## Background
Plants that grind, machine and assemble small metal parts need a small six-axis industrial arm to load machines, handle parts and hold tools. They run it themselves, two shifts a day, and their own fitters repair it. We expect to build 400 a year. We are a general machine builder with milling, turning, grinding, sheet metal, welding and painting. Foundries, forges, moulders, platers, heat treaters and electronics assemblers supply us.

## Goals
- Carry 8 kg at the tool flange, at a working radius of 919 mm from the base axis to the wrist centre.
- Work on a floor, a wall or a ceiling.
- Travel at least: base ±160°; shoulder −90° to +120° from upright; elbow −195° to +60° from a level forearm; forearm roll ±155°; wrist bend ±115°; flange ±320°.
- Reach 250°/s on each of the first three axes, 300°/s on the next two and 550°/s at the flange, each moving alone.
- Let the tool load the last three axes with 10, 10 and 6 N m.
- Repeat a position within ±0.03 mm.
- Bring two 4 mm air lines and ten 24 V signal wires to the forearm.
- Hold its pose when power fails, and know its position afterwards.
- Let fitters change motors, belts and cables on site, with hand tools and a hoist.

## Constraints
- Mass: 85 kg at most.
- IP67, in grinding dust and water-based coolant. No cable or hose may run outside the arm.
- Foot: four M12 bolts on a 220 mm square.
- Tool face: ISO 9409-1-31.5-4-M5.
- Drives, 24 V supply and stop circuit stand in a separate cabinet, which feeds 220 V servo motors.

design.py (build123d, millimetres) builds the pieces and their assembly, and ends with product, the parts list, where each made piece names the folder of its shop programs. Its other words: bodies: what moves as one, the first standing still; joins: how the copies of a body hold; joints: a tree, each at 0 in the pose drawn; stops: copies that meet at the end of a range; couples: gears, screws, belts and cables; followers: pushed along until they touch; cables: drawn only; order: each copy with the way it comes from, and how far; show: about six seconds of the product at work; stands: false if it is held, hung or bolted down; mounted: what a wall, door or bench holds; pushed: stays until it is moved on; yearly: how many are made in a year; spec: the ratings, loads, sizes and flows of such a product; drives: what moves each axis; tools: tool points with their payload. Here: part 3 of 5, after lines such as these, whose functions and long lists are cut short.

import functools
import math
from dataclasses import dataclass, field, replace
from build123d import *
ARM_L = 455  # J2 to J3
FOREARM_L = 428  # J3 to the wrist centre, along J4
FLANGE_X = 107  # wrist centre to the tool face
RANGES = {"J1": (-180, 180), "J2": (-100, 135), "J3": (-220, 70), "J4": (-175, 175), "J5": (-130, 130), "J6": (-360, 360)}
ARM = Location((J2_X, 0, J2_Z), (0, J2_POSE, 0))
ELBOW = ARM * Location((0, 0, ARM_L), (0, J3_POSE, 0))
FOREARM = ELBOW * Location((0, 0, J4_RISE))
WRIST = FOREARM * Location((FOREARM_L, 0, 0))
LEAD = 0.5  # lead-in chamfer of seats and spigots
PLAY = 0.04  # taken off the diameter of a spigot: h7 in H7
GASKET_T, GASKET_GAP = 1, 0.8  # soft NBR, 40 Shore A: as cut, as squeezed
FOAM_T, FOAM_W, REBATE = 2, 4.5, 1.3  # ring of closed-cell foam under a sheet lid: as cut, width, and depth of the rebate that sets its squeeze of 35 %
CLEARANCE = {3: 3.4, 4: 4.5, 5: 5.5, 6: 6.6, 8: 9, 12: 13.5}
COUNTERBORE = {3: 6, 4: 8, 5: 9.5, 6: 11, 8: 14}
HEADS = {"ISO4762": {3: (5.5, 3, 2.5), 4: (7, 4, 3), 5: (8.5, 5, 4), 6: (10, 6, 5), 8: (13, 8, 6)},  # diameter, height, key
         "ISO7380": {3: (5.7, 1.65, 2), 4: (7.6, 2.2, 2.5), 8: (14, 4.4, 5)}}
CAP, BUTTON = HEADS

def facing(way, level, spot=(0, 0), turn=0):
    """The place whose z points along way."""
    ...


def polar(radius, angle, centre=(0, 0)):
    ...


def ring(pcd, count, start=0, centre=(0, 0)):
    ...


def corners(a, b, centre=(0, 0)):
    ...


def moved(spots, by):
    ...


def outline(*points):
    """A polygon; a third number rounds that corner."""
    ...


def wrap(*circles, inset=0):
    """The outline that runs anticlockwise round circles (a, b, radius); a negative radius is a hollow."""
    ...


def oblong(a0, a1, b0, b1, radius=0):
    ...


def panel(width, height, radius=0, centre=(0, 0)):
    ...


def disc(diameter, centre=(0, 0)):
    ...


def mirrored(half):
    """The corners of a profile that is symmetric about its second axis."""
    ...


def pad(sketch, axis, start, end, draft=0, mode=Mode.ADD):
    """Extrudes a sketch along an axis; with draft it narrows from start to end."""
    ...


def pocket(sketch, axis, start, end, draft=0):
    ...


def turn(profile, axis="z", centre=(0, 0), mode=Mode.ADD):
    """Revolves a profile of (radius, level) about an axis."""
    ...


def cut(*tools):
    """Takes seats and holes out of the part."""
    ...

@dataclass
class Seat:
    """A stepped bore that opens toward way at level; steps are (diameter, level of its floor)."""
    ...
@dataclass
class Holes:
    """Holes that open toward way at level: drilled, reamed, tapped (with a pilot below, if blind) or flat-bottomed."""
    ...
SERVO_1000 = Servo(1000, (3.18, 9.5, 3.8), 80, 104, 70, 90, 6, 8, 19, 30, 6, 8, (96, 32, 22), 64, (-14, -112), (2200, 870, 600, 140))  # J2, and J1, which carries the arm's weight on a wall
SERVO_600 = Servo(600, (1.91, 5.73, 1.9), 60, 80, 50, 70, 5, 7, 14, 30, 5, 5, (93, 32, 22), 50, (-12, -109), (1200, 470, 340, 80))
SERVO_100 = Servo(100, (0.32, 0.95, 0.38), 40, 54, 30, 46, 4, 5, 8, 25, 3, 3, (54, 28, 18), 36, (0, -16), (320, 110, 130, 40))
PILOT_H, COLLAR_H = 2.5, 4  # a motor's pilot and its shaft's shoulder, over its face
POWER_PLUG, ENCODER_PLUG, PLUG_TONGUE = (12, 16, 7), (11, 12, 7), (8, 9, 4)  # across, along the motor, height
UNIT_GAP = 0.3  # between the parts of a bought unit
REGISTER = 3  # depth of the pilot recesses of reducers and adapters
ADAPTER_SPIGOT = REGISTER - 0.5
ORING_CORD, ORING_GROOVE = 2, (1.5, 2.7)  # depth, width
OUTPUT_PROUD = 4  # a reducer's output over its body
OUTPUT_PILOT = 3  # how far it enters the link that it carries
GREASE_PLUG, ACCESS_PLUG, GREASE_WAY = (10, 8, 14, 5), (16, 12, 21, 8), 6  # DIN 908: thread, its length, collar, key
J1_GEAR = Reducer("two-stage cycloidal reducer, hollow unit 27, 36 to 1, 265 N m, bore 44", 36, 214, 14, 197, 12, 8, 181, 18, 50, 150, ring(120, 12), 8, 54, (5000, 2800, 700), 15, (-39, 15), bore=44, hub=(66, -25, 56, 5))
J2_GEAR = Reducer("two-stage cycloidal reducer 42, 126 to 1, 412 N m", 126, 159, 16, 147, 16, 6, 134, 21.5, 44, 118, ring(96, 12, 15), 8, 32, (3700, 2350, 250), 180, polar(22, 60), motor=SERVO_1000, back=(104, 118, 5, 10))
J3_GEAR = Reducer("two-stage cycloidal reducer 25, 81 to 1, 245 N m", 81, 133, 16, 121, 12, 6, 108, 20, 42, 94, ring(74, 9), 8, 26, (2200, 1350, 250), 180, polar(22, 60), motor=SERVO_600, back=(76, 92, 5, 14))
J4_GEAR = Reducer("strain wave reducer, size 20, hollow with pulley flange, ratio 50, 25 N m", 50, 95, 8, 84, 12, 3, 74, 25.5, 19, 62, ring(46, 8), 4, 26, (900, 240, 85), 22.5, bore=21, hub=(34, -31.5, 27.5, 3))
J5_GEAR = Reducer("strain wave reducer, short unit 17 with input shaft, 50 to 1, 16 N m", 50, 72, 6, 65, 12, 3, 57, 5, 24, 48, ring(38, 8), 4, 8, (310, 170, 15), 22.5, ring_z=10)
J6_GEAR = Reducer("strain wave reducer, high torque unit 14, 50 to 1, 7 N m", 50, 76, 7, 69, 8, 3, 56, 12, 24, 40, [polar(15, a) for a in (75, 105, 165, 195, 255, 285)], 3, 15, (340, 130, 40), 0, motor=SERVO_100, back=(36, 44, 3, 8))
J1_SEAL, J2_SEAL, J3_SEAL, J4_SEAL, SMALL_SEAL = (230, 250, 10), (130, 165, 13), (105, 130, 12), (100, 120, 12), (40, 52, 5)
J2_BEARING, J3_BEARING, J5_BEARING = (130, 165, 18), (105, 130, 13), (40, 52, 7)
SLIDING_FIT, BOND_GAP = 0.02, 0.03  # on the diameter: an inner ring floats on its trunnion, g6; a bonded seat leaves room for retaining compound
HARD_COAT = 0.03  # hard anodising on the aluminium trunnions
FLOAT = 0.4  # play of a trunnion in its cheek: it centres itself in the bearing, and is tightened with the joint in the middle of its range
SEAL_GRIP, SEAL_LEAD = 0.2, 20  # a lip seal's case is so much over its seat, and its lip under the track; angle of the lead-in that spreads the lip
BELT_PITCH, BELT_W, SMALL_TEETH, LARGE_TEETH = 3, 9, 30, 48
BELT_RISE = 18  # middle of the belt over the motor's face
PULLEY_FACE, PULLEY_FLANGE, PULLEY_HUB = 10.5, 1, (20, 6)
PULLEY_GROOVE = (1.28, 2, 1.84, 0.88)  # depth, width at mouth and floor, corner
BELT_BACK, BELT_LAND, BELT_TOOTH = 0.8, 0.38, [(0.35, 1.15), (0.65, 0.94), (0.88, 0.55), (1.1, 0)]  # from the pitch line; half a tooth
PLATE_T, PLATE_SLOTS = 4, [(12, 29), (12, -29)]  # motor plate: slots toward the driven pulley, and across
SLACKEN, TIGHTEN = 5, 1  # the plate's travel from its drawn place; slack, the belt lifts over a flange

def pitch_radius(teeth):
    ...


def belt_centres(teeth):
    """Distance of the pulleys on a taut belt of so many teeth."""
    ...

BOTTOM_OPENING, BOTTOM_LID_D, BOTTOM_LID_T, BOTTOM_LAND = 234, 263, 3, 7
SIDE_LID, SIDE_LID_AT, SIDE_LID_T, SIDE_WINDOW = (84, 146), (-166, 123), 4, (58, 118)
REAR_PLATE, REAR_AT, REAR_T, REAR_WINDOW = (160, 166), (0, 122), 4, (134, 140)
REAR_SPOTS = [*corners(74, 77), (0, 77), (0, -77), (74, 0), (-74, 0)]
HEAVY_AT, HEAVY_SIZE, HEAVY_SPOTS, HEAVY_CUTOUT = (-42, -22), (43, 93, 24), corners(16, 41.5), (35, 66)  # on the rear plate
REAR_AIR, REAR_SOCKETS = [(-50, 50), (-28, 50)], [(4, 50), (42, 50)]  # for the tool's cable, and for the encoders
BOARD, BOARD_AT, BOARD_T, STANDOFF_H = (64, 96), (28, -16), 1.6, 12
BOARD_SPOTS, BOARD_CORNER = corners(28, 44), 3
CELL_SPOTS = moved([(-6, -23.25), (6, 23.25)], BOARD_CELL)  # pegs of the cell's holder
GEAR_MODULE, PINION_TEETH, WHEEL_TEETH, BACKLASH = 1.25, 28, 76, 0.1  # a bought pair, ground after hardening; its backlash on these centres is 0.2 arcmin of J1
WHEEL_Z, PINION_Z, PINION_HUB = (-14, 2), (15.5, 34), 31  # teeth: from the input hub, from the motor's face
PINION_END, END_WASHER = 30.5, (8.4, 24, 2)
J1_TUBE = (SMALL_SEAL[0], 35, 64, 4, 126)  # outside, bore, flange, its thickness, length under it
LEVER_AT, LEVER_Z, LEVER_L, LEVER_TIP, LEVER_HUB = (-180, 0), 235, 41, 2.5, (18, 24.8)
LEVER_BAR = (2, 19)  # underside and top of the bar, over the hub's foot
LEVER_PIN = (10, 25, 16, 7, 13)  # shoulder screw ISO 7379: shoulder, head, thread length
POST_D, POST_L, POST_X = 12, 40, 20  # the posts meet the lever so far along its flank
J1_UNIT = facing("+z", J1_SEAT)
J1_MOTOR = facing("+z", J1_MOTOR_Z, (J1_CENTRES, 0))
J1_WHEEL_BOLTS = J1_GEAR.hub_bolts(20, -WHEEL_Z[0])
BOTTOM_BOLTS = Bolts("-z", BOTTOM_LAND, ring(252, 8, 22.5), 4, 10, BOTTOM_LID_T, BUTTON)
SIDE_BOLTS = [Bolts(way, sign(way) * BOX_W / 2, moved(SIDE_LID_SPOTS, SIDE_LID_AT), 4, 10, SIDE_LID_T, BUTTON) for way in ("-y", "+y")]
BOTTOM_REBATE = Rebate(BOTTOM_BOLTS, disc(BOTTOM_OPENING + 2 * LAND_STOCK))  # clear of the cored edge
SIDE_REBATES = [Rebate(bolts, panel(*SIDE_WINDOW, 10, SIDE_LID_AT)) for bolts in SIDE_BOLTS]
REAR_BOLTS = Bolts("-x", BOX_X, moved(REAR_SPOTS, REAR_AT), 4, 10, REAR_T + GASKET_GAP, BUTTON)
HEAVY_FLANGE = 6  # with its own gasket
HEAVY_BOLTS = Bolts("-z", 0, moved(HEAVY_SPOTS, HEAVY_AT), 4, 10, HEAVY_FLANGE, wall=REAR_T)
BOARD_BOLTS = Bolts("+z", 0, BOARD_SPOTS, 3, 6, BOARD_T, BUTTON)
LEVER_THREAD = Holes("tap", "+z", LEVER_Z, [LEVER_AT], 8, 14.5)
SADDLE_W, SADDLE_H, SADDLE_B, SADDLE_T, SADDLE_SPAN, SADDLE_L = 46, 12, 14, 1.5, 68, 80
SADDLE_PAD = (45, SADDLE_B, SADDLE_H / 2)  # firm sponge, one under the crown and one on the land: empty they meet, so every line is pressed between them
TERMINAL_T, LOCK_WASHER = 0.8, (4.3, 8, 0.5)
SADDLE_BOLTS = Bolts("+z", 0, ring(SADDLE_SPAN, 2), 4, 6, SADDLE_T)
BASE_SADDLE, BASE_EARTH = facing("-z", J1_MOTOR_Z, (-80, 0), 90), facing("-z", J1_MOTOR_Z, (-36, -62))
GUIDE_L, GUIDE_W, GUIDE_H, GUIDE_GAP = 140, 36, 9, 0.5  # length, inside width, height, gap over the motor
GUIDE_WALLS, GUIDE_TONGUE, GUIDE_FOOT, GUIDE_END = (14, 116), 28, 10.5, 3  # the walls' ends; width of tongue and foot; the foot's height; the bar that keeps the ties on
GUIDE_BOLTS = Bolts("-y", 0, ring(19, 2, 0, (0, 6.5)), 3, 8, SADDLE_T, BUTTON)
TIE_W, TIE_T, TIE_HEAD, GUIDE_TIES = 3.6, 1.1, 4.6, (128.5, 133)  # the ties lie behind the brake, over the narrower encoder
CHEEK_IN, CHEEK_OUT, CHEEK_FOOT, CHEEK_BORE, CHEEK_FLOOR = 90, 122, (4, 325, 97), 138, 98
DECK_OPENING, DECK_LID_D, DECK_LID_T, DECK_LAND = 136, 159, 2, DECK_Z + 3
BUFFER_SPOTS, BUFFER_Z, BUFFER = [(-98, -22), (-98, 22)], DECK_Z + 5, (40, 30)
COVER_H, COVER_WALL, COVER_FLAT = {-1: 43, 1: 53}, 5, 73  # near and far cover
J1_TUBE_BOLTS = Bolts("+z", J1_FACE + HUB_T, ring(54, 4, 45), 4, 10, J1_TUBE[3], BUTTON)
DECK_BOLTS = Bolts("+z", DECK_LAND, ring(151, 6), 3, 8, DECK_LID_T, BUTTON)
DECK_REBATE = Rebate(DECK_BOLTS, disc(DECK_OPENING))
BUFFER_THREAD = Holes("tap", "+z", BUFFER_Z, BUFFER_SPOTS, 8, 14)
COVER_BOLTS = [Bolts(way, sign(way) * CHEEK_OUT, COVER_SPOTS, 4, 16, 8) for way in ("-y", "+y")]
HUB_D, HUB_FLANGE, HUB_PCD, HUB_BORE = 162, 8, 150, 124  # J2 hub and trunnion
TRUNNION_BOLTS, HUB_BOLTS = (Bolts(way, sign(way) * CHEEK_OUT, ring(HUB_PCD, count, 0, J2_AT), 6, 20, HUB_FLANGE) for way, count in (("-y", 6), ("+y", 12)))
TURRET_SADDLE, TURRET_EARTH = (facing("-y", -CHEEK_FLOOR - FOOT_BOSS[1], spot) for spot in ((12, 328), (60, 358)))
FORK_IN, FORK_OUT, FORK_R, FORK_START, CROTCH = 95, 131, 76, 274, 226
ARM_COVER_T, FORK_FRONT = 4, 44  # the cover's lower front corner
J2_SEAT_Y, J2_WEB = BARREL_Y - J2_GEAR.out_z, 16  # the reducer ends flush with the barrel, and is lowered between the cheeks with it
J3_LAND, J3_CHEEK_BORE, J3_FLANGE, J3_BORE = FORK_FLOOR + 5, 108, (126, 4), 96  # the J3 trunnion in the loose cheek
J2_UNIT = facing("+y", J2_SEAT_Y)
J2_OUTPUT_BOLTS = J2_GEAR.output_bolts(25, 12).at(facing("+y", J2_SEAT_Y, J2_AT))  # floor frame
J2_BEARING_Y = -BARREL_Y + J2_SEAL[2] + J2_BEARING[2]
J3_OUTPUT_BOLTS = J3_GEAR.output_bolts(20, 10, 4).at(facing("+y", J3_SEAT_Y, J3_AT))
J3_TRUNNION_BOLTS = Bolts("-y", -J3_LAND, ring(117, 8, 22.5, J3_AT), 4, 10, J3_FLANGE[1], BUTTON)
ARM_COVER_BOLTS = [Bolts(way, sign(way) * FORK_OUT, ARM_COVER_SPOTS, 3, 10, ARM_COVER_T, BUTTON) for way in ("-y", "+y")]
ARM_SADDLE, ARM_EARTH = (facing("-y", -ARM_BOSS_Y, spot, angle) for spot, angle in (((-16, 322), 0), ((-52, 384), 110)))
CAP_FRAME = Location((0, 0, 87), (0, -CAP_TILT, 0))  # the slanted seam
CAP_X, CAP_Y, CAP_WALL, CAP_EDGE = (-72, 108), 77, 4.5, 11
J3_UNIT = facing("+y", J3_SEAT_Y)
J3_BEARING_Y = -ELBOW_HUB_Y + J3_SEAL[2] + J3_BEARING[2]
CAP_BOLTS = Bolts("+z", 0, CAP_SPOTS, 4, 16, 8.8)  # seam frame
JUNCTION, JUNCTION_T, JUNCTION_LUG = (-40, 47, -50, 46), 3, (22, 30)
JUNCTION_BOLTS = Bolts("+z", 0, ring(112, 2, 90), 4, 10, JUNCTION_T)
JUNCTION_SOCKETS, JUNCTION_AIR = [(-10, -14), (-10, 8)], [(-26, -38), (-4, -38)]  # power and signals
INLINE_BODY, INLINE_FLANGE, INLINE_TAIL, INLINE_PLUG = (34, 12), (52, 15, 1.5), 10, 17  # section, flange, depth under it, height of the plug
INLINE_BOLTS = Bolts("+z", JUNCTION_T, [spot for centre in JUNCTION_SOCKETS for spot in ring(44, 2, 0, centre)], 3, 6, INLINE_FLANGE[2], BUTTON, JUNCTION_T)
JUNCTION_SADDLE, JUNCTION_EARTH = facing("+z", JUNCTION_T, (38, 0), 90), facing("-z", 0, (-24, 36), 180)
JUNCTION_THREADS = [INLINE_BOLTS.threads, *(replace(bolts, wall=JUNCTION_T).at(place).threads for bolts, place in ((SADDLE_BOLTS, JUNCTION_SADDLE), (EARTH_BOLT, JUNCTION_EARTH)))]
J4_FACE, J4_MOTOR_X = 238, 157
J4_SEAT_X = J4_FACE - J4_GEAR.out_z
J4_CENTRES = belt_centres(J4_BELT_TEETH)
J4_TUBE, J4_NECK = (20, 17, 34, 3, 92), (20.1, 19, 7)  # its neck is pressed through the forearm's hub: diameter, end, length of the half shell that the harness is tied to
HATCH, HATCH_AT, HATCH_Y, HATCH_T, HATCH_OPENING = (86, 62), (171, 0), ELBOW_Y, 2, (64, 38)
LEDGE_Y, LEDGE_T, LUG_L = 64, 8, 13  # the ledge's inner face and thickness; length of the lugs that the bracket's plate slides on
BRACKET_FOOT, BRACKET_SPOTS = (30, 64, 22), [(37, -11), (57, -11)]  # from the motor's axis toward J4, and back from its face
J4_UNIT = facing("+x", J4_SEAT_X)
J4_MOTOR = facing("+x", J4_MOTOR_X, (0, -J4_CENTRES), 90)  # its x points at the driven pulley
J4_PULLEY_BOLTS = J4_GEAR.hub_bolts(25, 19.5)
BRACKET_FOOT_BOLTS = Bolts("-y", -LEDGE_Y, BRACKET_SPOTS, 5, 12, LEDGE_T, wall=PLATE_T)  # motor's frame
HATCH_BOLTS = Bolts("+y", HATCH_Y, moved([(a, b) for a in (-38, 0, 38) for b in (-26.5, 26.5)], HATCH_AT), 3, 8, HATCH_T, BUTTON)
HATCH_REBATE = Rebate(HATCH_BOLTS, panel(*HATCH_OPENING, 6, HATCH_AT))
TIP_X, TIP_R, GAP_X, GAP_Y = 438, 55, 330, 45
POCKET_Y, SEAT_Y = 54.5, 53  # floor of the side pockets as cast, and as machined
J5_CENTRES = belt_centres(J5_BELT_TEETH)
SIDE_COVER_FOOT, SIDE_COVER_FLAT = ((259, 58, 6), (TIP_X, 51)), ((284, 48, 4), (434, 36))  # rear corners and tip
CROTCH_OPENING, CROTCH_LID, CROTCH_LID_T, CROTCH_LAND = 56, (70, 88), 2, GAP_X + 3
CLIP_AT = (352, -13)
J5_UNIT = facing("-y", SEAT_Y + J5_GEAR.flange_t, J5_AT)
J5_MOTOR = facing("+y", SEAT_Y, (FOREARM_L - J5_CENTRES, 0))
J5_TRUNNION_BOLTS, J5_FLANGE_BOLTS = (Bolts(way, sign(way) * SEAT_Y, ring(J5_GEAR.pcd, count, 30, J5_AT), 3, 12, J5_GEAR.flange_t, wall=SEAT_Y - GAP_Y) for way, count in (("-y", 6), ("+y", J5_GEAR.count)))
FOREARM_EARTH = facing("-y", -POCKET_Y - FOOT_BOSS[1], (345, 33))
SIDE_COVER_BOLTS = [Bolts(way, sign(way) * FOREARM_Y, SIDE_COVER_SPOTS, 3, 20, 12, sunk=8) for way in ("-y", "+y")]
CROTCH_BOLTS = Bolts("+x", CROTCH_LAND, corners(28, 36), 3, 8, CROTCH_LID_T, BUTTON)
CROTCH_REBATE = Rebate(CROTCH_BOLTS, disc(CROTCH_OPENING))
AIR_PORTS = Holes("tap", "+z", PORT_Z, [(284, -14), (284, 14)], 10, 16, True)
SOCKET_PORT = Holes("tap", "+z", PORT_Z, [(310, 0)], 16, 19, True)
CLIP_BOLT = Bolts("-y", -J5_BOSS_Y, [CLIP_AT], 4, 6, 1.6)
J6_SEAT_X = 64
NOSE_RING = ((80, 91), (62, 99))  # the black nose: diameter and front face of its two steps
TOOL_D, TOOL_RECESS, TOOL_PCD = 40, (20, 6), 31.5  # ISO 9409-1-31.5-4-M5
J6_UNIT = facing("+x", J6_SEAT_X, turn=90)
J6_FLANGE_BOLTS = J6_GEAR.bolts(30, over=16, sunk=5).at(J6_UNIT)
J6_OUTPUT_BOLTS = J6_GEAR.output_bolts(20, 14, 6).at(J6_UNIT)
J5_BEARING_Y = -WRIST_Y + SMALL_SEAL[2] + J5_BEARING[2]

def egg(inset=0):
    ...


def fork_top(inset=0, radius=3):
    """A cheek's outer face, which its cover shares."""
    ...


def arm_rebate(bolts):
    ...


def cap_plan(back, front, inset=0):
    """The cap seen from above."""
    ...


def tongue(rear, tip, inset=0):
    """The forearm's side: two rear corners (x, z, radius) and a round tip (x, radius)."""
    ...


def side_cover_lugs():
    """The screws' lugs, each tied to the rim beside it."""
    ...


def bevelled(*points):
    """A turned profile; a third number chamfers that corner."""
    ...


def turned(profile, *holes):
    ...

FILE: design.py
def involute(teeth):
    """The outline of a spur gear with a tooth on +x."""
    pitch = GEAR_MODULE * teeth / 2
    base, tip, root = pitch * math.cos(math.radians(20)), pitch + GEAR_MODULE, pitch - 1.25 * GEAR_MODULE

    def roll(radius):
        angle = math.acos(min(base / radius, 1))
        return math.tan(angle) - angle

    def flank(middle, side):
        half = (math.pi * GEAR_MODULE - BACKLASH) / 4 / pitch + roll(pitch)
        return [polar(r, middle + side * math.degrees(half - roll(r))) for r in (root + (tip - root) * k / 5 for k in range(6))]

    with BuildLine(mode=Mode.PRIVATE) as rim:
        for k in range(teeth):
            middle, step = 360 * k / teeth, 360 / teeth
            rising, falling = flank(middle, -1), flank(middle, 1)[::-1]
            Spline(*rising)
            ThreePointArc(rising[-1], polar(tip, middle), falling[0])
            Spline(*falling)
            ThreePointArc(falling[-1], polar(root, middle + step / 2), flank(middle + step, -1)[0])
    return Face(rim.wire())


def tip_radius(teeth):
    return GEAR_MODULE * (teeth / 2 + 1)


def keyway(servo):
    """Width of the keyway for a motor's shaft, and its floor from the axis."""
    return servo.key, servo.shaft / 2 + round(0.46 * servo.key, 1)


def keyed_bore(servo):
    width, floor = keyway(servo)
    return disc(servo.shaft) + oblong(0, floor, -width / 2, width / 2)


PINION_PROFILE = bevelled((SERVO_1000.shaft / 2, COLLAR_H, LEAD), (PINION_HUB / 2, COLLAR_H, LEAD), (PINION_HUB / 2, PINION_Z[0]), (tip_radius(PINION_TEETH), PINION_Z[0], LEAD),
                          (tip_radius(PINION_TEETH), PINION_Z[1], LEAD), (END_WASHER[1] / 2 + 0.5, PINION_Z[1]), (END_WASHER[1] / 2 + 0.5, PINION_END), (SERVO_1000.shaft / 2, PINION_END))
WHEEL_FOOT, WHEEL_TOP = (J1_GEAR.hub[1] + z for z in WHEEL_Z)
WHEEL_PROFILE = bevelled((J1_GEAR.bore / 2, WHEEL_FOOT, LEAD), (tip_radius(WHEEL_TEETH), WHEEL_FOOT, LEAD), (tip_radius(WHEEL_TEETH), WHEEL_TOP, LEAD),
                         (J1_GEAR.hub[0] / 2, WHEEL_TOP, 0.3), (J1_GEAR.hub[0] / 2, J1_GEAR.hub[1]), (J1_GEAR.bore / 2, J1_GEAR.hub[1]))


def make_j1_pinion():
    with BuildPart() as pinion:
        pad(involute(PINION_TEETH), "z", COLLAR_H, PINION_Z[1])
        turn(PINION_PROFILE, mode=Mode.INTERSECT)
        pocket(keyed_bore(SERVO_1000), "z", COLLAR_H, PINION_END)
    return pinion.part


def make_j1_wheel():
    with BuildPart() as wheel:
        pad(Rot(0, 0, 180 / WHEEL_TEETH) * involute(WHEEL_TEETH), "z", WHEEL_FOOT, WHEEL_TOP)  # a gap faces the pinion
        turn(WHEEL_PROFILE, mode=Mode.INTERSECT)
        cut(J1_WHEEL_BOLTS)
    return wheel.part


def seal_lead(track, end):
    """The cone that spreads a lip onto a track which would end at this level."""
    length = min(4, round(track / 20))
    return (track / 2 - length * math.tan(math.radians(SEAL_LEAD)), end - length), (track / 2, end)


def j1_tube_profile():
    """Its flange lies on z = 0; both mouths are eased for the cables."""
    outside, bore, flange, thickness, length = J1_TUBE
    return bevelled((bore / 2, -length, 0.8), *seal_lead(outside - PLAY, 2 - length), ((outside - PLAY) / 2, 0), (flange / 2, 0, LEAD), (flange / 2, thickness, LEAD), (bore / 2, thickness, 2))


def j4_tube_profile():
    (outside, bore, flange, thickness, length), (neck, end, _) = J4_TUBE, J4_NECK
    return bevelled((bore / 2, -length, 0.5), (outside / 2, -length, 0.6), (outside / 2, 0), (flange / 2, 0, 0.3), (flange / 2, thickness, 0.3), (neck / 2, thickness), (neck / 2, end, 0.5), (bore / 2, end, 0.5))


J1_TUBE_HOLES = replace(J1_TUBE_BOLTS, level=0).holes


def make_j1_cable_tube():
    return turned(j1_tube_profile(), J1_TUBE_HOLES)


def make_j4_cable_tube():
    neck, end, shell = J4_NECK
    with BuildPart() as tube:
        turn(j4_tube_profile())
        pocket(oblong(-neck, neck, 0, neck), "z", end - shell, end)
    return tube.part


def adapter_profile(gear):
    """Between a coaxial reducer and its motor, in the reducer's frame."""
    spigot, outside, bore, face = (gear.back[0] - PLAY) / 2, gear.body / 2 - 1, gear.shaft / 2 + 2, -gear.depth - gear.back[3]
    return bevelled((gear.motor.pilot / 2, face, LEAD), (outside, face, LEAD), (outside, -gear.depth, LEAD), (spigot, -gear.depth), (spigot, ADAPTER_SPIGOT - gear.depth, LEAD),
                    (bore, ADAPTER_SPIGOT - gear.depth, LEAD), (bore, face + REGISTER), (gear.motor.pilot / 2, face + REGISTER))


def adapter(gear, *more):  # left bare, so that it earths the motor
    return turned(adapter_profile(gear), gear.adapter_bolts, gear.motor_bolts.threads, *more)


def guide_threads(gear):
    return GUIDE_BOLTS.at(gear.guide_place).threads


def make_j2_adapter():
    return adapter(J2_GEAR, guide_threads(J2_GEAR))


def make_j3_adapter():
    return adapter(J3_GEAR, guide_threads(J3_GEAR))


def make_j6_adapter():
    return adapter(J6_GEAR)


# Hub and trunnions stand on the face that they are screwed to (z = 0), with the flange above it.
HUB_OUTPUT_Z = J2_SEAT_Y + J2_GEAR.out_z - CHEEK_OUT
HUB_PROFILE = bevelled((0, HUB_OUTPUT_Z), (J2_GEAR.out_d / 2, HUB_OUTPUT_Z), (J2_GEAR.out_d / 2, HUB_OUTPUT_Z - OUTPUT_PILOT, LEAD), ((CHEEK_BORE - PLAY) / 2, HUB_OUTPUT_Z - OUTPUT_PILOT, 1),
                       ((CHEEK_BORE - PLAY) / 2, 0), (HUB_D / 2, 0, LEAD), (HUB_D / 2, HUB_FLANGE, LEAD), (HUB_BORE / 2, HUB_FLANGE, LEAD), (HUB_BORE / 2, HUB_OUTPUT_Z + J2_OUTPUT_BOLTS.grip), (0, HUB_OUTPUT_Z + J2_OUTPUT_BOLTS.grip))
HUB_HOLES = [Holes("drill", "+z", HUB_FLANGE, ring(HUB_PCD, len(HUB_BOLTS.spots)), CLEARANCE[HUB_BOLTS.size], HUB_FLANGE, True),
             Holes("drill", "+z", HUB_OUTPUT_Z + J2_OUTPUT_BOLTS.grip, J2_GEAR.out_spots, CLEARANCE[J2_GEAR.out_screw], J2_OUTPUT_BOLTS.grip, True)]
HUB_UNIT = Pos(0, 0, J2_SEAT_Y - CHEEK_OUT)
HUB_PIN_SLOT, HUB_PORTS = J2_GEAR.pin_slot(HUB_UNIT), J2_GEAR.ports(J2_OUTPUT_BOLTS.grip, HUB_UNIT)


def trunnion_profile(flange, thickness, pilot, wall, track, length, bore):
    """Flange, a pilot through the wall, then the track of seal and bearing; the bore carries the cables."""
    tip, shoulder = seal_lead(track, -length)
    return bevelled((bore / 2, tip[1], LEAD), tip, shoulder, (track / 2, -wall), (pilot / 2, -wall, LEAD), (pilot / 2, 0), (flange / 2, 0, LEAD), (flange / 2, thickness, LEAD), (bore / 2, thickness, 2))


J2_TRACK, J3_TRACK, J5_TRACK = (size[0] - SLIDING_FIT - 2 * coat for size, coat in ((J2_BEARING, HARD_COAT), (J3_BEARING, HARD_COAT), (J5_BEARING, 0)))
J2_TRUNNION_PROFILE = trunnion_profile(HUB_D, HUB_FLANGE, CHEEK_BORE - FLOAT, CHEEK_OUT - CHEEK_IN, J2_TRACK, CHEEK_OUT + J2_BEARING_Y, 120)
J2_TRUNNION_HOLES = replace(HUB_HOLES[0], spots=ring(HUB_PCD, len(TRUNNION_BOLTS.spots)))
J3_TRUNNION_PROFILE = trunnion_profile(*J3_FLANGE, J3_CHEEK_BORE - FLOAT, J3_LAND - FORK_IN, J3_TRACK, J3_LAND + J3_BEARING_Y, J3_BORE)
J3_TRUNNION_HOLES = Holes("drill", "+z", J3_FLANGE[1], moved(J3_TRUNNION_BOLTS.spots, (0, -ARM_L)), CLEARANCE[J3_TRUNNION_BOLTS.size], J3_FLANGE[1], True)
J5_TRUNNION_PROFILE = trunnion_profile(J5_GEAR.flange, J5_GEAR.flange_t, J5_GEAR.body - PLAY, SEAT_Y - GAP_Y, J5_TRACK, SEAT_Y + J5_BEARING_Y, 32)
J5_TRUNNION_HOLES = Holes("drill", "+z", J5_GEAR.flange_t, moved(J5_TRUNNION_BOLTS.spots, (-FOREARM_L, 0)), CLEARANCE[J5_TRUNNION_BOLTS.size], J5_GEAR.flange_t, True)


def make_j2_hub():
    return turned(HUB_PROFILE, *HUB_HOLES, HUB_PIN_SLOT, *HUB_PORTS)


def make_j2_trunnion():
    return turned(J2_TRUNNION_PROFILE, J2_TRUNNION_HOLES)


def make_j3_trunnion():
    return turned(J3_TRUNNION_PROFILE, J3_TRUNNION_HOLES)


def make_j5_trunnion():
    return turned(J5_TRUNNION_PROFILE, J5_TRUNNION_HOLES)


# Wrist nose and tool flange are drawn in the frame of the J6 reducer.
RING_TOP, NOSE_TOP, TOOL_Z = (x - J6_SEAT_X for x in (NOSE_RING[0][1], NOSE_RING[1][1], FLANGE_X))
WRIST_NOSE_PROFILE = bevelled((J6_GEAR.body / 2, J6_GEAR.flange_t, LEAD), (NOSE_RING[0][0] / 2, J6_GEAR.flange_t, LEAD), (NOSE_RING[0][0] / 2, RING_TOP, 1.5), (NOSE_RING[1][0] / 2, RING_TOP), (NOSE_RING[1][0] / 2, NOSE_TOP, 1),
                              (SMALL_SEAL[1] / 2, NOSE_TOP, LEAD), (SMALL_SEAL[1] / 2, NOSE_TOP - SMALL_SEAL[2]), (TOOL_D / 2 + 2, NOSE_TOP - SMALL_SEAL[2]), (TOOL_D / 2 + 2, J6_GEAR.out_z - 3), (J6_GEAR.body / 2, J6_GEAR.out_z - 3))
TOOL_PROFILE = bevelled((0, J6_GEAR.out_z - REGISTER + 0.5), ((TOOL_RECESS[0] - PLAY) / 2, J6_GEAR.out_z - REGISTER + 0.5, LEAD), ((TOOL_RECESS[0] - PLAY) / 2, J6_GEAR.out_z), (TOOL_D / 2, J6_GEAR.out_z, LEAD),
                        (TOOL_D / 2, TOOL_Z, 1), (TOOL_RECESS[0] / 2, TOOL_Z, LEAD), (TOOL_RECESS[0] / 2, TOOL_Z - TOOL_RECESS[1]), (0, TOOL_Z - TOOL_RECESS[1]))
TOOL_THREADS = Holes("tap", "+z", TOOL_Z, ring(TOOL_PCD, 4, 45), 5, 9)  # ISO 9409-1-31.5-4-M5
TOOL_PIN_HOLE = Holes("ream", "+z", TOOL_Z, ring(TOOL_PCD, 1), 5, 6)
NOSE_RING_BOLTS, TOOL_BOLTS = (replace(bolts, frame=Location()) for bolts in (J6_FLANGE_BOLTS, J6_OUTPUT_BOLTS))


def make_wrist_nose():
    return turned(WRIST_NOSE_PROFILE, NOSE_RING_BOLTS)


def make_tool_flange():
    return turned(TOOL_PROFILE, TOOL_BOLTS, TOOL_THREADS, TOOL_PIN_HOLE, J6_GEAR.pin_slot())


def lever_outline():
    return wrap((0, 0, LEVER_HUB[0] / 2), (LEVER_L - LEVER_TIP, 0, LEVER_TIP))


LEVER_BORE = Holes("ream", "+z", LEVER_HUB[1], [(0, 0)], LEVER_PIN[0] + 0.1, LEVER_HUB[1], True)  # loose on its screw, greased


def make_stop_lever():
    with BuildPart() as lever:
        pad(lever_outline(), "z", *LEVER_BAR)
        pad(disc(LEVER_HUB[0]), "z", 0, LEVER_HUB[1])
        cut(LEVER_BORE)
    return lever.part


# ================================================================ lids, gaskets and other flat pieces
def flat(face, thickness, spots=(), d=0, window=None):
    with BuildPart() as piece:
        pad(face, "z", 0, thickness)
        if window:
            pocket(window, "z", 0, thickness)
        for spot in spots:
            pocket(disc(d, spot), "z", 0, thickness)
    return piece.part


def lid(face, thickness, bolts):
    return flat(face, thickness, bolts.spots, CLEARANCE[bolts.size])


def gasket(face, window, bolts, ears=0):
    """With ears, it keeps a ring of that diameter round each screw."""
    for spot in bolts.spots if ears else ():
        window -= disc(ears, spot)
    return flat(face, GASKET_T, bolts.spots, CLEARANCE[bolts.size], window)


def foam_ring(rebate):
    return flat(rebate.outline(0.2), FOAM_T, window=rebate.opening)

def make_side_lid():
    return lid(panel(*SIDE_LID, 4, SIDE_LID_AT), SIDE_LID_T, SIDE_BOLTS[0])


def make_side_gasket():
    return foam_ring(SIDE_REBATES[0])


STANDOFF_D, AIR_THREAD, SOCKET_THREAD = 4.2, AIR_PORTS.d, SOCKET_PORT.d
STANDOFF_HOLES = Holes("drill", "-z", 0, moved(BOARD_SPOTS, BOARD_AT), STANDOFF_D, REAR_T, True)


def connector_blank():
    with BuildPart() as plate:
        add(flat(panel(*REAR_PLATE, 5), REAR_T, REAR_SPOTS, CLEARANCE[REAR_BOLTS.size], panel(*HEAVY_CUTOUT, 3, HEAVY_AT)))
        for spot, thread in (*((spot, AIR_THREAD) for spot in REAR_AIR), *((spot, SOCKET_THREAD) for spot in REAR_SOCKETS)):
            pocket(disc(thread + 0.3, spot), "z", 0, REAR_T)
    return plate.part


def make_connector_plate():
    with BuildPart() as plate:
        add(connector_blank())
        cut(HEAVY_BOLTS.threads, STANDOFF_HOLES)
    return plate.part


def make_connector_gasket():
    return gasket(panel(*REAR_PLATE, 5, REAR_AT), panel(*REAR_WINDOW, 10, REAR_AT), REAR_BOLTS)


def make_bottom_lid():
    return lid(disc(BOTTOM_LID_D), BOTTOM_LID_T, BOTTOM_BOLTS)


def make_bottom_gasket():
    return foam_ring(BOTTOM_REBATE)


def make_deck_lid():
    return lid(disc(DECK_LID_D), DECK_LID_T, DECK_BOLTS)


def make_deck_gasket():
    return foam_ring(DECK_REBATE)


def make_shoulder_gasket():
    return gasket(egg(0.3), egg(COVER_WALL + 2), COVER_BOLTS[0], 11)


def make_arm_cover():
    return lid(fork_top(0.3), ARM_COVER_T, ARM_COVER_BOLTS[0])


def make_arm_gasket():
    return foam_ring(arm_rebate(ARM_COVER_BOLTS[0]))


def make_cap_gasket():
    return gasket(cap_plan(*CAP_X), cap_plan(CAP_X[0], CAP_X[1] - 8, 9), CAP_BOLTS)


def make_nose_lid():
    return lid(panel(*HATCH, 5, HATCH_AT), HATCH_T, HATCH_BOLTS)


def make_nose_gasket():
    return foam_ring(HATCH_REBATE)


def make_forearm_gasket():
    window = tongue(*SIDE_COVER_FOOT, 5.5)
    for lug in side_cover_lugs():
        window -= lug
    return gasket(tongue(*SIDE_COVER_FOOT), window, SIDE_COVER_BOLTS[0])


def make_crotch_lid():
    return lid(panel(*CROTCH_LID, 8), CROTCH_LID_T, CROTCH_BOLTS)


def make_crotch_gasket():
    return foam_ring(CROTCH_REBATE)


PLATE_MOTOR_BOLTS = SERVO_100.bolts(10, PLATE_T)
PLATE_PILOT = Seat("+z", PLATE_T, [(SERVO_100.pilot, -1)], lead=0)


def motor_plate_outline():
    (back, side), (slot, reach) = PLATE_MOTOR_BOLTS.spots[1], PLATE_SLOTS[0]
    return wrap((back, -side, 5.5), (-9, -reach - 1, -8), (slot - SLACKEN, -reach, 7), (slot + 3, -reach, 7), (slot + 3, reach, 7), (slot - SLACKEN, reach, 7), (-9, reach + 1, -8), (back, side, 5.5))


def motor_plate_blank(hole):
    with BuildPart() as plate:
        pad(motor_plate_outline(), "z", 0, PLATE_T)
        pocket(disc(hole), "z", 0, PLATE_T)
        for x, y in PLATE_SLOTS:  # the plate slides on its screws to tighten the belt
            pocket(wrap((x - SLACKEN, y, CLEARANCE[5] / 2), (x + TIGHTEN, y, CLEARANCE[5] / 2)), "z", 0, PLATE_T)
    return plate.part


def make_motor_plate():
    with BuildPart() as plate:
        add(motor_plate_blank(SERVO_100.pilot))
        cut(PLATE_MOTOR_BOLTS.threads)
    return plate.part


BRACKET_BEND = 2 * PLATE_T - LEDGE_Y  # where its bend begins


def bracket_face(end):
    """The motor plate's outline with an arm toward the hatch, drawn on straight to this end."""
    (low, high, _), (slot, reach), neck = BRACKET_FOOT, PLATE_SLOTS[0], BRACKET_BEND + 3
    return motor_plate_outline() + outline((slot - SLACKEN, -reach), (low, neck, 4), (low, end), (high, end), (high, neck, 4), (slot + 3, -8))


def make_motor_bracket():
    t, (low, high, length) = PLATE_T, BRACKET_FOOT
    with BuildPart() as bracket:
        pad(bracket_face(BRACKET_BEND), "z", 0, t)
        pad(outline((BRACKET_BEND, t), (-LEDGE_Y, t, 2 * t), (-LEDGE_Y, -length), (t - LEDGE_Y, -length), (t - LEDGE_Y, 0, t), (BRACKET_BEND, 0)), "x", low, high)
        pocket(disc(SERVO_100.pilot), "z", 0, t)
        cut(PLATE_MOTOR_BOLTS.threads, BRACKET_FOOT_BOLTS.threads)
    return bracket.part


def make_cable_saddle():
    t, inside, foot = SADDLE_T, SADDLE_W / 2, SADDLE_L / 2
    under = mirrored([(inside, SADDLE_H, t), (inside, 0, 2 * t), (foot, 0), (foot, t), (inside + t, t, t), (inside + t, SADDLE_H + t, 2 * t)])
    with BuildPart() as saddle:
        pad(outline(*under), "y", -SADDLE_B / 2, SADDLE_B / 2)
        cut(SADDLE_BOLTS)
    return saddle.part


def guide_web(start):
    """The floor of the cable guide, from so far off its foot to the bar at its end."""
    return oblong(-GUIDE_TONGUE / 2, GUIDE_TONGUE / 2, -GUIDE_L + 1, -start) + oblong(-GUIDE_W / 2, GUIDE_W / 2, -GUIDE_L, GUIDE_END - GUIDE_L, 1)


def make_cable_guide():
    t, inside = SADDLE_T, GUIDE_W / 2
    with BuildPart() as guide:
        pad(guide_web(2 * t), "z", 0, t)
        pad(outline(*mirrored([(inside + t, 0, 2 * t), (inside + t, GUIDE_H), (inside, GUIDE_H), (inside, t, t)])), "y", -GUIDE_WALLS[0], -GUIDE_WALLS[1])
        pad(outline((-4 * t, 0), (0, 0, 2 * t), (0, GUIDE_FOOT), (-t, GUIDE_FOOT), (-t, t, t), (-4 * t, t)), "x", -GUIDE_TONGUE / 2, GUIDE_TONGUE / 2)
        cut(GUIDE_BOLTS)
    return guide.part


def junction_blank():
    with BuildPart() as plate:
        pad(oblong(*JUNCTION, 5) + panel(JUNCTION_LUG[0] - 4, 2 * JUNCTION_BOLTS.spots[0][1] + 12, 5), "z", 0, JUNCTION_T)
        for spot in JUNCTION_SOCKETS:
            pocket(panel(INLINE_BODY[0] + 1, INLINE_BODY[1] + 1, 1, spot), "z", 0, JUNCTION_T)
        for spot in JUNCTION_AIR:
            pocket(disc(AIR_THREAD + 0.3, spot), "z", 0, JUNCTION_T)
        cut(JUNCTION_BOLTS)
    return plate.part


def make_junction_plate():
    with BuildPart() as plate:
        add(junction_blank())
        cut(*JUNCTION_THREADS)
    return plate.part


def make_saddle_pad():
    return flat(panel(*SADDLE_PAD[:2]), SADDLE_PAD[2])


def make_encoder_board():
    return flat(panel(*BOARD, BOARD_CORNER) - [disc(2.6, spot) for spot in CELL_SPOTS], BOARD_T, BOARD_SPOTS, 3.2)


# ================================================================ bought pieces
def relief(servo):
    """Where the room for a motor's screw begins, from both middle planes, and its radius."""
    room = HEADS[CAP][servo.screw][0] / 2 + 0.75
    return servo.pcd / math.sqrt(8) - room, room


def servo_section(servo):
    """The square frame, relieved at the corners for its screws."""
    section, (edge, room) = panel(servo.frame, servo.frame) & disc(servo.diagonal), relief(servo)
    for k in range(4):
        section -= Rot(0, 0, 90 * k) * panel(servo.frame, servo.frame, room, [edge + servo.frame / 2] * 2)
    return section


def socket(servo, spot):
    """The mouth of a motor's socket, as a place for its plug."""
    return facing("+y", servo.frame / 2, spot)


def tongue_of_plug(grip=0):
    return outline(*((a, b, 2.5 if a > 0 < b else 0.8) for a, b in corners((PLUG_TONGUE[0] + grip) / 2, (PLUG_TONGUE[1] + grip) / 2)))  # one corner is the key


def socket_room(servo, spot):
    return [socket(servo, spot) * Solid.extrude(tongue_of_plug(), (0, 0, -PLUG_TONGUE[2]))]


def make_plug(width, length, height):
    with BuildPart() as plug:
        pad(panel(width, length, 1.5), "z", 0, height)
        fillet(plug.faces().sort_by(Axis.Z)[-1].edges(), 1)
        pad(tongue_of_plug(PLAY), "z", 0, 0.2 - PLUG_TONGUE[2])
    return plug.part


def rotor_radii(servo):
    """Of the shaft in its bearings, and of the magnets."""
    return servo.shaft / 2 + 2, servo.frame / 4


def make_servo_stator(servo):
    (journal, magnets), back = (r + UNIT_GAP for r in rotor_radii(servo)), -servo.lengths[0]
    with BuildPart() as stator:
        pad(panel(servo.frame, servo.frame) & disc(servo.diagonal), "z", -servo.flange, 0)
        pad(servo_section(servo), "z", back, -servo.flange)
        turn(bevelled((0, 0), ((servo.pilot - PLAY) / 2, 0), ((servo.pilot - PLAY) / 2, PILOT_H, LEAD), (0, PILOT_H)))
        turn([(0, back), (magnets, back), (magnets, -servo.flange - 4), (journal, -servo.flange - 4), (journal, PILOT_H), (0, PILOT_H)], mode=Mode.SUBTRACT)
        cut(servo.bolts(0), socket_room(servo, servo.sockets[0]))
    return stator.part


def make_servo_rotor(servo):
    (journal, magnets), shaft, (stator, brake, _) = rotor_radii(servo), (servo.shaft - PLAY / 2) / 2, servo.lengths
    with BuildPart() as rotor:
        turn(bevelled((0, -stator - brake - 4), (shaft, -stator - brake - 4), (shaft, UNIT_GAP - stator), (magnets, UNIT_GAP - stator), (magnets, -servo.flange - 4 - UNIT_GAP),
                      (journal, -servo.flange - 4 - UNIT_GAP), (journal, COLLAR_H), (shaft, COLLAR_H), (shaft, servo.shaft_l, LEAD), (0, servo.shaft_l)))
        pad(panel(servo.key - PLAY / 2, servo.shaft_l - COLLAR_H - 4, servo.key / 2 - 0.1, (0, (servo.shaft_l + COLLAR_H) / 2)), "x", 0, servo.shaft / 2 + 0.4 * servo.key)
        cut(servo.shaft_thread)
    return rotor.part


def make_servo_brake(servo):
    stator, brake, _ = servo.lengths
    with BuildPart() as piece:
        pad(servo_section(servo), "z", -stator - brake, -stator)
        pocket(disc(servo.shaft + 2 * UNIT_GAP), "z", -stator - brake, -stator)
        cut(socket_room(servo, servo.sockets[0]))
    return piece.part


def make_servo_encoder(servo):
    end, front, radius = -sum(servo.lengths), -sum(servo.lengths[:2]), servo.encoder_d / 2
    with BuildPart() as piece:
        turn([(0, end), (radius, end, 3), (radius, front), (servo.shaft / 2 + UNIT_GAP, front), (servo.shaft / 2 + UNIT_GAP, front - 5), (0, front - 5)])
        pad(panel(ENCODER_PLUG[0] + 2, ENCODER_PLUG[1] + 2, 1.5, servo.sockets[1]), "y", radius - 6, servo.frame / 2)
        cut(socket_room(servo, servo.sockets[1]))
    return piece.part


def output_threads(gear):
    return Holes("tap", "+z", gear.out_z, gear.out_spots, gear.out_screw, min(2 * gear.out_screw + 2, gear.out_z - gear.foot - 4))


def make_reducer_housing(gear):
    body, top, inner, ring_bore = (gear.body - PLAY) / 2, gear.out_z - OUTPUT_PROUD, gear.shaft / 2 + UNIT_GAP, gear.out_d / 2 + UNIT_GAP
    floor, low, high = gear.body / 2 - ORING_GROOVE[0], gear.ring_z - ORING_GROOVE[1] / 2, gear.ring_z + ORING_GROOVE[1] / 2
    with BuildPart() as housing:
        turn(bevelled((inner, -gear.depth), (body, -gear.depth, LEAD), (body, 0), (gear.flange / 2, 0, LEAD), (gear.flange / 2, gear.flange_t, LEAD), (body, gear.flange_t), (body, top, LEAD),
                      (ring_bore, top), (ring_bore, gear.foot), (inner, gear.foot)))
        turn([(floor, low), (body + 1, low), (body + 1, high), (floor, high)], mode=Mode.SUBTRACT)
        cut(gear.bolts(0))
        if gear.motor:
            cut(Seat("-z", -gear.depth, [(gear.back[0], REGISTER - gear.depth)]), gear.adapter_bolts.threads)
    return housing.part


def input_top(gear):
    return gear.out_z - (1 if gear.bore else 6)


def make_reducer_output(gear):
    pilot = (gear.out_d - PLAY) / 2
    with BuildPart() as output:
        turn(bevelled((0, gear.foot + UNIT_GAP), (pilot, gear.foot + UNIT_GAP), (pilot, gear.out_z, LEAD), (0, gear.out_z)))
        pocket(disc(gear.shaft + 2 * UNIT_GAP), "z", 0, input_top(gear) + 1)
        cut(output_threads(gear), gear.pin_hole())
        if gear.grease_at:
            pocket(disc(GREASE_WAY, gear.grease_at), "z", 0, gear.out_z)
        if gear.motor:
            pocket(disc(ACCESS_PLUG[0] + 1 if gear.grease_at else COUNTERBORE[gear.motor.end_thread] + 1), "z", 0, gear.out_z)
        if gear is J6_GEAR:
            cut(Seat("+z", gear.out_z, [(TOOL_RECESS[0], gear.out_z - REGISTER)]))
    return output.part


PULLEY_W = PULLEY_FACE + 2 * PULLEY_FLANGE
J5_PULLEY = J5_MOTOR * Location((J5_CENTRES, 0, BELT_RISE), (180, 0, 0))
J4_PULLEY = J4_MOTOR * Location((J4_CENTRES, 0, BELT_RISE))


def make_reducer_input(gear):
    with BuildPart() as shaft:
        if gear.hub:  # hollow, with a flange for its wheel or pulley
            hub, level, under = (gear.hub[0] - PLAY) / 2, gear.hub[1], -gear.depth - UNIT_GAP
            turn(bevelled((gear.bore / 2, level), (hub, level, LEAD), (hub, under), (gear.shaft / 2, under), (gear.shaft / 2, input_top(gear)), (gear.bore / 2, input_top(gear))))
            cut(gear.hub_bolts(0, 0).threads)
        elif gear.motor:  # a sleeve on the motor's keyed shaft
            face = gear.motor_place.position.Z
            pad(disc(gear.shaft), "z", face + COLLAR_H, input_top(gear))
            pocket(keyed_bore(gear.motor), "z", face, face + gear.motor.shaft_l + 0.5)
            cut(gear.draw_bolt)
        else:  # a plain keyed shaft, as on the small motor
            end = gear.flange_t - BELT_RISE - PULLEY_W / 2
            turn(bevelled((0, end), ((gear.shaft - PLAY / 2) / 2, end, LEAD), ((gear.shaft - PLAY / 2) / 2, input_top(gear)), (0, input_top(gear))))
            pad(panel(SERVO_100.key - PLAY / 2, 10, 1.4, (0, end + 6)), "x", 0, gear.shaft / 2 + 0.4 * SERVO_100.key)
    return shaft.part


def oring_bore(gear):
    return gear.body - 2 * ORING_GROOVE[0]


def make_oring(bore):
    with BuildPart() as oring:
        Torus((bore + ORING_CORD) / 2, ORING_CORD / 2)
    return oring.part


def make_lip_seal(bore, outside, width):
    """Its air side lies on z = 0."""
    shaft, room = (bore - SEAL_GRIP) / 2, (outside - bore) / 2 + SEAL_GRIP
    section = [(0.93, 0), (1, 0.1), (1, 0.9), (0.93, 1), (0.74, 1), (0.72, 0.28), (0.33, 0.28), (0.3, 0.5), (0.42, 0.62), (0.42, 0.86), (0.25, 0.93), (0, 0.72), (0.2, 0.28), (0.22, 0)]
    return turned([(shaft + a * room, b * width) for a, b in section])


def make_wear_sleeve(bore, outside, length):
    """Its square end lies on z = 0; the other is the lead-in for the lip."""
    drop = 0.4 * (outside - bore)
    return turned([(bore / 2, 0), (outside / 2, 0), (outside / 2, length - drop / math.tan(math.radians(SEAL_LEAD))), (outside / 2 - drop, length), (bore / 2, length)])


def make_bearing_ring(size, outer):
    bore, outside, width = size
    pitch, ball = (bore + outside) / 4, (outside - bore) / 4
    inner, rim = (pitch + 0.3 * ball, outside / 2) if outer else (bore / 2, pitch - 0.3 * ball)
    with BuildPart() as piece:
        turn(bevelled((inner, 0, 0.3), (rim, 0, 0.3), (rim, width, 0.3), (inner, width, 0.3)))
        with Locations((0, 0, width / 2)):
            Torus(pitch, 0.51 * ball, mode=Mode.SUBTRACT)
    return piece.part


def make_bearing_balls(size):
    bore, outside, width = size
    pitch, ball = (bore + outside) / 4, (outside - bore) / 4
    with BuildPart() as balls:
        turn([(pitch + a, b) for a, b in corners(0.18 * ball, 0.3 * ball, (0, width / 2))])
        with Locations((0, 0, width / 2)), PolarLocations(pitch, 20):
            Sphere(ball / 2)
    return balls.part


SET_SCREW = (3, 5)
SET_SCREW_LEVELS = {SMALL_TEETH: -PULLEY_W / 2 - PULLEY_HUB[1] / 2, LARGE_TEETH: 0}  # the large pulley has no hub, to stay 4 clear of its cover


def set_screw_place(teeth):
    return facing("+y", (SERVO_100.shaft - PLAY / 2) / 2 + SET_SCREW[1], (0, SET_SCREW_LEVELS[teeth]))


def set_screw_thread(teeth):
    rim = PULLEY_HUB[0] / 2 if SET_SCREW_LEVELS[teeth] else pitch_radius(teeth)
    return Holes("tap", "+y", rim, [(0, SET_SCREW_LEVELS[teeth])], SET_SCREW[0], rim - SERVO_100.shaft / 2, True)


def pulley_rim(teeth):
    """Teeth and flanges, about the middle of the belt."""
    (depth, mouth, floor, corner), tips = PULLEY_GROOVE, pitch_radius(teeth) - BELT_LAND
    groove = outline((tips + 0.3, -mouth / 2), (tips + 0.3, mouth / 2), (tips - depth, floor / 2, corner), (tips - depth, -floor / 2, corner))
    with BuildPart() as rim:
        pad(disc(2 * tips) - [Rot(0, 0, 360 * k / teeth) * groove for k in range(teeth)], "z", -PULLEY_FACE / 2, PULLEY_FACE / 2)
        for side in (-1, 1):
            pad(disc(round(2 * tips) + 4), "z", side * PULLEY_FACE / 2, side * PULLEY_W / 2)
    return rim.part


def make_keyed_pulley(teeth):
    with BuildPart() as pulley:
        add(pulley_rim(teeth))
        if SET_SCREW_LEVELS[teeth]:
            pad(disc(PULLEY_HUB[0]), "z", -PULLEY_W / 2, -PULLEY_W / 2 - PULLEY_HUB[1])
        pocket(keyed_bore(SERVO_100), "z", -PULLEY_W, PULLEY_W)
        cut(set_screw_thread(teeth))
    return pulley.part


def make_hollow_pulley():
    face = J4_SEAT_X + J4_GEAR.hub[1] - J4_MOTOR_X - BELT_RISE
    with BuildPart() as pulley:
        add(pulley_rim(LARGE_TEETH))
        pad(disc(J4_GEAR.hub[0] + 5), "z", face - J4_PULLEY_BOLTS.grip, face + 2)
        pocket(disc(J4_GEAR.hub[0]), "z", face, face + 2)
        pocket(disc(J4_GEAR.bore), "z", -PULLEY_W, face)
        cut(J4_PULLEY_BOLTS.at(J4_PULLEY.inverse() * J4_UNIT))
    return pulley.part


def make_belt(teeth):
    """Round the small pulley at the origin and the large one on +x."""
    small, large, centres = pitch_radius(SMALL_TEETH), pitch_radius(LARGE_TEETH), belt_centres(teeth)
    wrapped = math.acos((large - small) / centres)
    run = centres * math.sin(wrapped)

    def along(length, out):
        """So far along the upper half from the back of the small pulley, and so far outside the pitch line."""
        straight = min(max(length - small * wrapped, 0), run)
        if straight < run:
            angle = min(length / small, wrapped)
            return -(small + out) * math.cos(angle) + straight * math.sin(wrapped), (small + out) * math.sin(angle) + straight * math.cos(wrapped)
        return polar(large + out, 180 - math.degrees(wrapped + (length - small * wrapped - run) / large), (centres, 0))

    tooth = [(side * u, depth) for side in (-1, 1) for u, depth in BELT_TOOTH[::side]]
    half = [along(k * BELT_PITCH + u, -BELT_LAND - depth) for k in range(teeth // 2 + 1) for u, depth in tooth if 0 < k * BELT_PITCH + u < teeth * BELT_PITCH / 2]
    with BuildPart() as belt:
        pad(wrap((0, 0, small + BELT_BACK), (centres, 0, large + BELT_BACK)), "z", -BELT_W / 2, BELT_W / 2)
        pocket(Face(Wire.make_polygon(half + [(x, -y) for x, y in half[::-1]])), "z", -BELT_W / 2, BELT_W / 2)
    return belt.part


def hexagon(across):
    return outline(*ring(across / math.cos(math.radians(30)), 6))


def socket_head(profile, key, top, depth):
    with BuildPart() as screw:
        turn(profile)
        pocket(hexagon(key), "z", top, top - depth)
    return screw.part


@functools.cache
def make_screw(head, size, length):
    d, height, key = HEADS[head][size]
    crown = [(d / 2, height, 0.1 * size), (0, height)] if head == CAP else [(d / 2, 0.15 * height), (0.4 * d, 0.65 * height), (0.22 * d, height), (0, height)]
    return socket_head(bevelled((0, -length), (size / 2, -length, 0.12 * size), (size / 2, 0), (d / 2, 0), *crown), key, height, 0.55 * height)


def make_set_screw():
    size, length = SET_SCREW
    return socket_head(bevelled((0, -length), (size / 2, -length, 0.4), (size / 2, 0), (0, 0)), 1.5, 0, 2)


def make_shoulder_screw():
    d, length, head, height, thread = LEVER_PIN
    return socket_head(bevelled((0, -thread), (LEVER_THREAD.d / 2, -thread, 0.8), (LEVER_THREAD.d / 2, 0), ((d - PLAY) / 2, 0), ((d - PLAY) / 2, length), (head / 2, length),
                                (head / 2, length + height, 0.8), (0, length + height)), 5, length + height, 4)


def make_screw_plug(d, length, collar, key):
    return socket_head(bevelled((0, -length), (d / 2, -length, 0.6), (d / 2, 0), (collar / 2, 0), (collar / 2, 3, LEAD), (0, 3)), key, 3, key)


def make_dowel(d, length):
    return turned(bevelled((0, 0), (d / 2, 0, d / 10), (d / 2, length, d / 10), (0, length)))


def make_sleeve(bore, outside, length):
    return flat(disc(outside), length, window=disc(bore))


BUFFER_STUD, BUMPER_GRIP = 12, 0.4
BUMPER_BORE = POST_D - BUMPER_GRIP
STANDOFF_THREAD = Holes("flat", "+z", STANDOFF_H, [(0, 0)], BOARD_BOLTS.size, 5)


def make_buffer():
    (d, height), stud = BUFFER, BUFFER_THREAD.d / 2
    return turned([(0, -BUFFER_STUD), (stud, -BUFFER_STUD), (stud, 0), (d / 2, 0), (d / 2, height, 2), (0, height)])


def make_standoff():  # its hexagonal head, clinched flush into the plate, is left off
    return turned([(0, 0), (STANDOFF_D / 2, 0), (STANDOFF_D / 2, STANDOFF_H), (0, STANDOFF_H)], STANDOFF_THREAD)


def make_panel_nut(thread, across):
    return flat(hexagon(across), 3, window=disc(thread))


AIR_FITTING, M12_SOCKET = (16, 14), (19, 11)  # behind and before the seat


def make_air_fitting():
    behind, before = AIR_FITTING
    with BuildPart() as fitting:
        turn(bevelled((1.25, -4), (2, -4), (2, -behind), (AIR_THREAD / 2, -behind, LEAD), (AIR_THREAD / 2, 0), (6, 0), (6, before - 3, 1), (4, before - 3), (4, before - 1.5), (5.5, before - 1.5), (5.5, before), (2, before), (2, 2), (1.25, 2)))
        pad(hexagon(14) - disc(10), "z", 0, 7)
    return fitting.part


def make_m12_socket(outer=9, inner=3):
    behind, before = M12_SOCKET
    with BuildPart() as piece:
        turn(bevelled((0, -behind), (4.2, -behind), (4.2, 4 - behind), (SOCKET_THREAD / 2, 4 - behind, LEAD), (SOCKET_THREAD / 2, 0), (10, 0), (10, 4, LEAD), (8, 4), (8, before, LEAD), (6, before), (6, 2), (4.2, 2), (4.2, before - 0.5), (0, before - 0.5)))
        for spot in ring(6.6, outer) + ring(3.2, inner):
            pocket(disc(0.9, spot), "z", before, before - 6)
    return piece.part


HEAVY_TAIL = 12
HEAVY_POLES = [(24 * ((i + 0.5) / count - 0.5), 17 * module + 3.5 * row) for module, count in ((-1, 4), (0, 6), (1, 6)) for row in (-1, 1) for i in range(count)]


def make_heavy_connector():
    """Bulkhead housing of size 10B with its three modules; it lies on z = 0 and looks down."""
    width, length, height = HEAVY_SIZE
    with BuildPart() as connector:
        pad(panel(width, length, 4), "z", 0, -HEAVY_FLANGE)
        pad(panel(width, length - 19, 4), "z", -HEAVY_FLANGE, -height, 1)
        pocket(panel(width - 7, length - 26, 2), "z", -height, 10 - height)
        pad(panel(HEAVY_CUTOUT[0] - 2, HEAVY_CUTOUT[1] - 2, 3), "z", HEAVY_TAIL, 2 - height)
        cut(replace(HEAVY_BOLTS, spots=HEAVY_SPOTS), Holes("drill", "-z", 2 - height, HEAVY_POLES, 2, 6))
    return connector.part


def inline_tongue(grip=0):
    return panel(INLINE_BODY[0] - 4 + grip, INLINE_BODY[1] - 4 + grip, 1.5)


def make_inline_socket():
    """Its flange lies on z = 0, and its cables leave downward."""
    length, width, thickness = INLINE_FLANGE
    with BuildPart() as piece:
        add(flat(panel(length, width, 3), thickness, moved(INLINE_BOLTS.spots[:2], [-v for v in JUNCTION_SOCKETS[0]]), CLEARANCE[INLINE_BOLTS.size]))
        pad(panel(*INLINE_BODY, 1), "z", 0, -INLINE_TAIL)
        pocket(inline_tongue(), "z", thickness, thickness - 6)
    return piece.part


def make_inline_plug():
    """It stands on its socket's flange, and its cables leave toward +x."""
    with BuildPart() as plug:
        pad(panel(*INLINE_BODY, 2), "z", 0, INLINE_PLUG)
        fillet(plug.faces().sort_by(Axis.Z)[-1].edges(), 1.5)
        pad(inline_tongue(PLAY), "z", 0, -5.8)
    return plug.part


def make_tie(bundle, head):
    """Drawn tight round an outline, with its tail cut off."""
    return flat(offset(bundle, TIE_T) + panel(TIE_HEAD, TIE_HEAD, 0.5, head), TIE_W, window=bundle)


def make_guide_tie(columns, pitch):
    """Round the guide's tongue and two rows of lines."""
    half = columns * pitch / 2
    return make_tie(outline(*mirrored([(GUIDE_TONGUE / 2, 0), (half, SADDLE_T + 1, 2), (half, SADDLE_T + 2 * pitch, pitch / 2)])), (0, -TIE_HEAD / 2))


def make_motor_tie():
    """Round the small motor, and one lead on the side of its sockets."""
    side, edge = SERVO_100.frame / 2, relief(SERVO_100)[0]
    return make_tie(outline(*mirrored([(edge, -side), (side, -edge), (side, edge), (edge, side), (1, side + POWER_PLUG[2] / 2 + 2, 2)])), (side + TIE_HEAD / 2, 0))


def make_neck_tie():
    """Round the half shell of the J4 tube, and the lines that it presses into it."""
    neck = J4_NECK[0]
    return make_tie(disc(neck) & oblong(-neck, neck, -neck, neck / 3), (0, neck / 3 + TIE_HEAD / 2))


TERMINAL_L = 17


def make_ring_terminal():
    with BuildPart() as terminal:
        pad(wrap((0, 0, 4), (-8, 0, 2.2)), "z", 0, TERMINAL_T)
        pocket(disc(4.3), "z", 0, TERMINAL_T)
        pad(panel(4.4, 4.4, 1.8, (0, 2.2)), "x", -8, -TERMINAL_L)
    return terminal.part


CLIP_D, CLIP_W, CLIP_RISE = 7, 12, 5.8  # it closes on two leads of 4


def make_p_clip():
    """The cables run along y, over the origin; the screw stands on +x."""
    with BuildPart() as clip:
        pad(disc(2 * CLIP_RISE, (0, CLIP_RISE + 0.05)) + oblong(0, 6 - CLIP_AT[1], 0, CLIP_BOLT.grip), "y", -CLIP_W / 2, CLIP_W / 2)
        pocket(disc(CLIP_D, (0, CLIP_RISE)), "y", -CLIP_W / 2, CLIP_W / 2)
        pocket(disc(CLIP_BOLT.size + 0.3, (-CLIP_AT[1], 0)), "z", 0, CLIP_BOLT.grip)
    return clip.part

# ================================================================ where everything sits
GEARS = dict(zip(RANGES, (J1_GEAR, J2_GEAR, J3_GEAR, J4_GEAR, J5_GEAR, J6_GEAR)))
SERVOS = dict(zip(RANGES, (SERVO_1000, SERVO_1000, SERVO_600, SERVO_100, SERVO_100, SERVO_100)))
UNITS = dict(zip(RANGES, (J1_UNIT, ARM * J2_UNIT, ELBOW * J3_UNIT, FOREARM * J4_UNIT, FOREARM * J5_UNIT, WRIST * J6_UNIT)))
OUTPUTS = {**UNITS, "J2": J2_OUTPUT_BOLTS.frame, "J3": ARM * J3_OUTPUT_BOLTS.frame}
ROTORS = {"J1": J1_MOTOR, "J4": FOREARM * J4_MOTOR, "J5": FOREARM * J5_MOTOR, **{j: UNITS[j] * GEARS[j].motor_place for j in ("J2", "J3", "J6")}}
STATORS = {j: ROTORS[j] * Rot(0, 0, turn_by) for j, turn_by in zip(RANGES, (0, 90, 90, 0, 90, 0))}  # sockets toward their cables
SOCKETS = {j: [STATORS[j] * socket(SERVOS[j], spot) for spot in SERVOS[j].sockets] for j in RANGES}
PULLEYS = [ROTORS["J4"] * Pos(0, 0, BELT_RISE), ROTORS["J5"] * Pos(0, 0, BELT_RISE), FOREARM * J5_PULLEY]
SET_SCREWS = [place * set_screw_place(teeth) for place, teeth in zip(PULLEYS, (SMALL_TEETH, SMALL_TEETH, LARGE_TEETH))]
SEAM = ELBOW * CAP_FRAME
J2_RINGS = ARM * facing("+y", J2_BEARING_Y - J2_BEARING[2])
J3_RINGS = ELBOW * facing("+y", J3_BEARING_Y - J3_BEARING[2])
J5_RINGS = WRIST * facing("+y", J5_BEARING_Y - J5_BEARING[2])
SADDLES = [BASE_SADDLE, TURRET_SADDLE, ARM * ARM_SADDLE, SEAM * JUNCTION_SADDLE]
EARTHS = dict(zip(("base", "turret", "upper arm", "elbow", "forearm"), (BASE_EARTH, TURRET_EARTH, ARM * ARM_EARTH, SEAM * JUNCTION_EARTH, FOREARM * FOREARM_EARTH)))
GUIDES = {j: UNITS[j] * GEARS[j].guide_place for j in ("J2", "J3")}
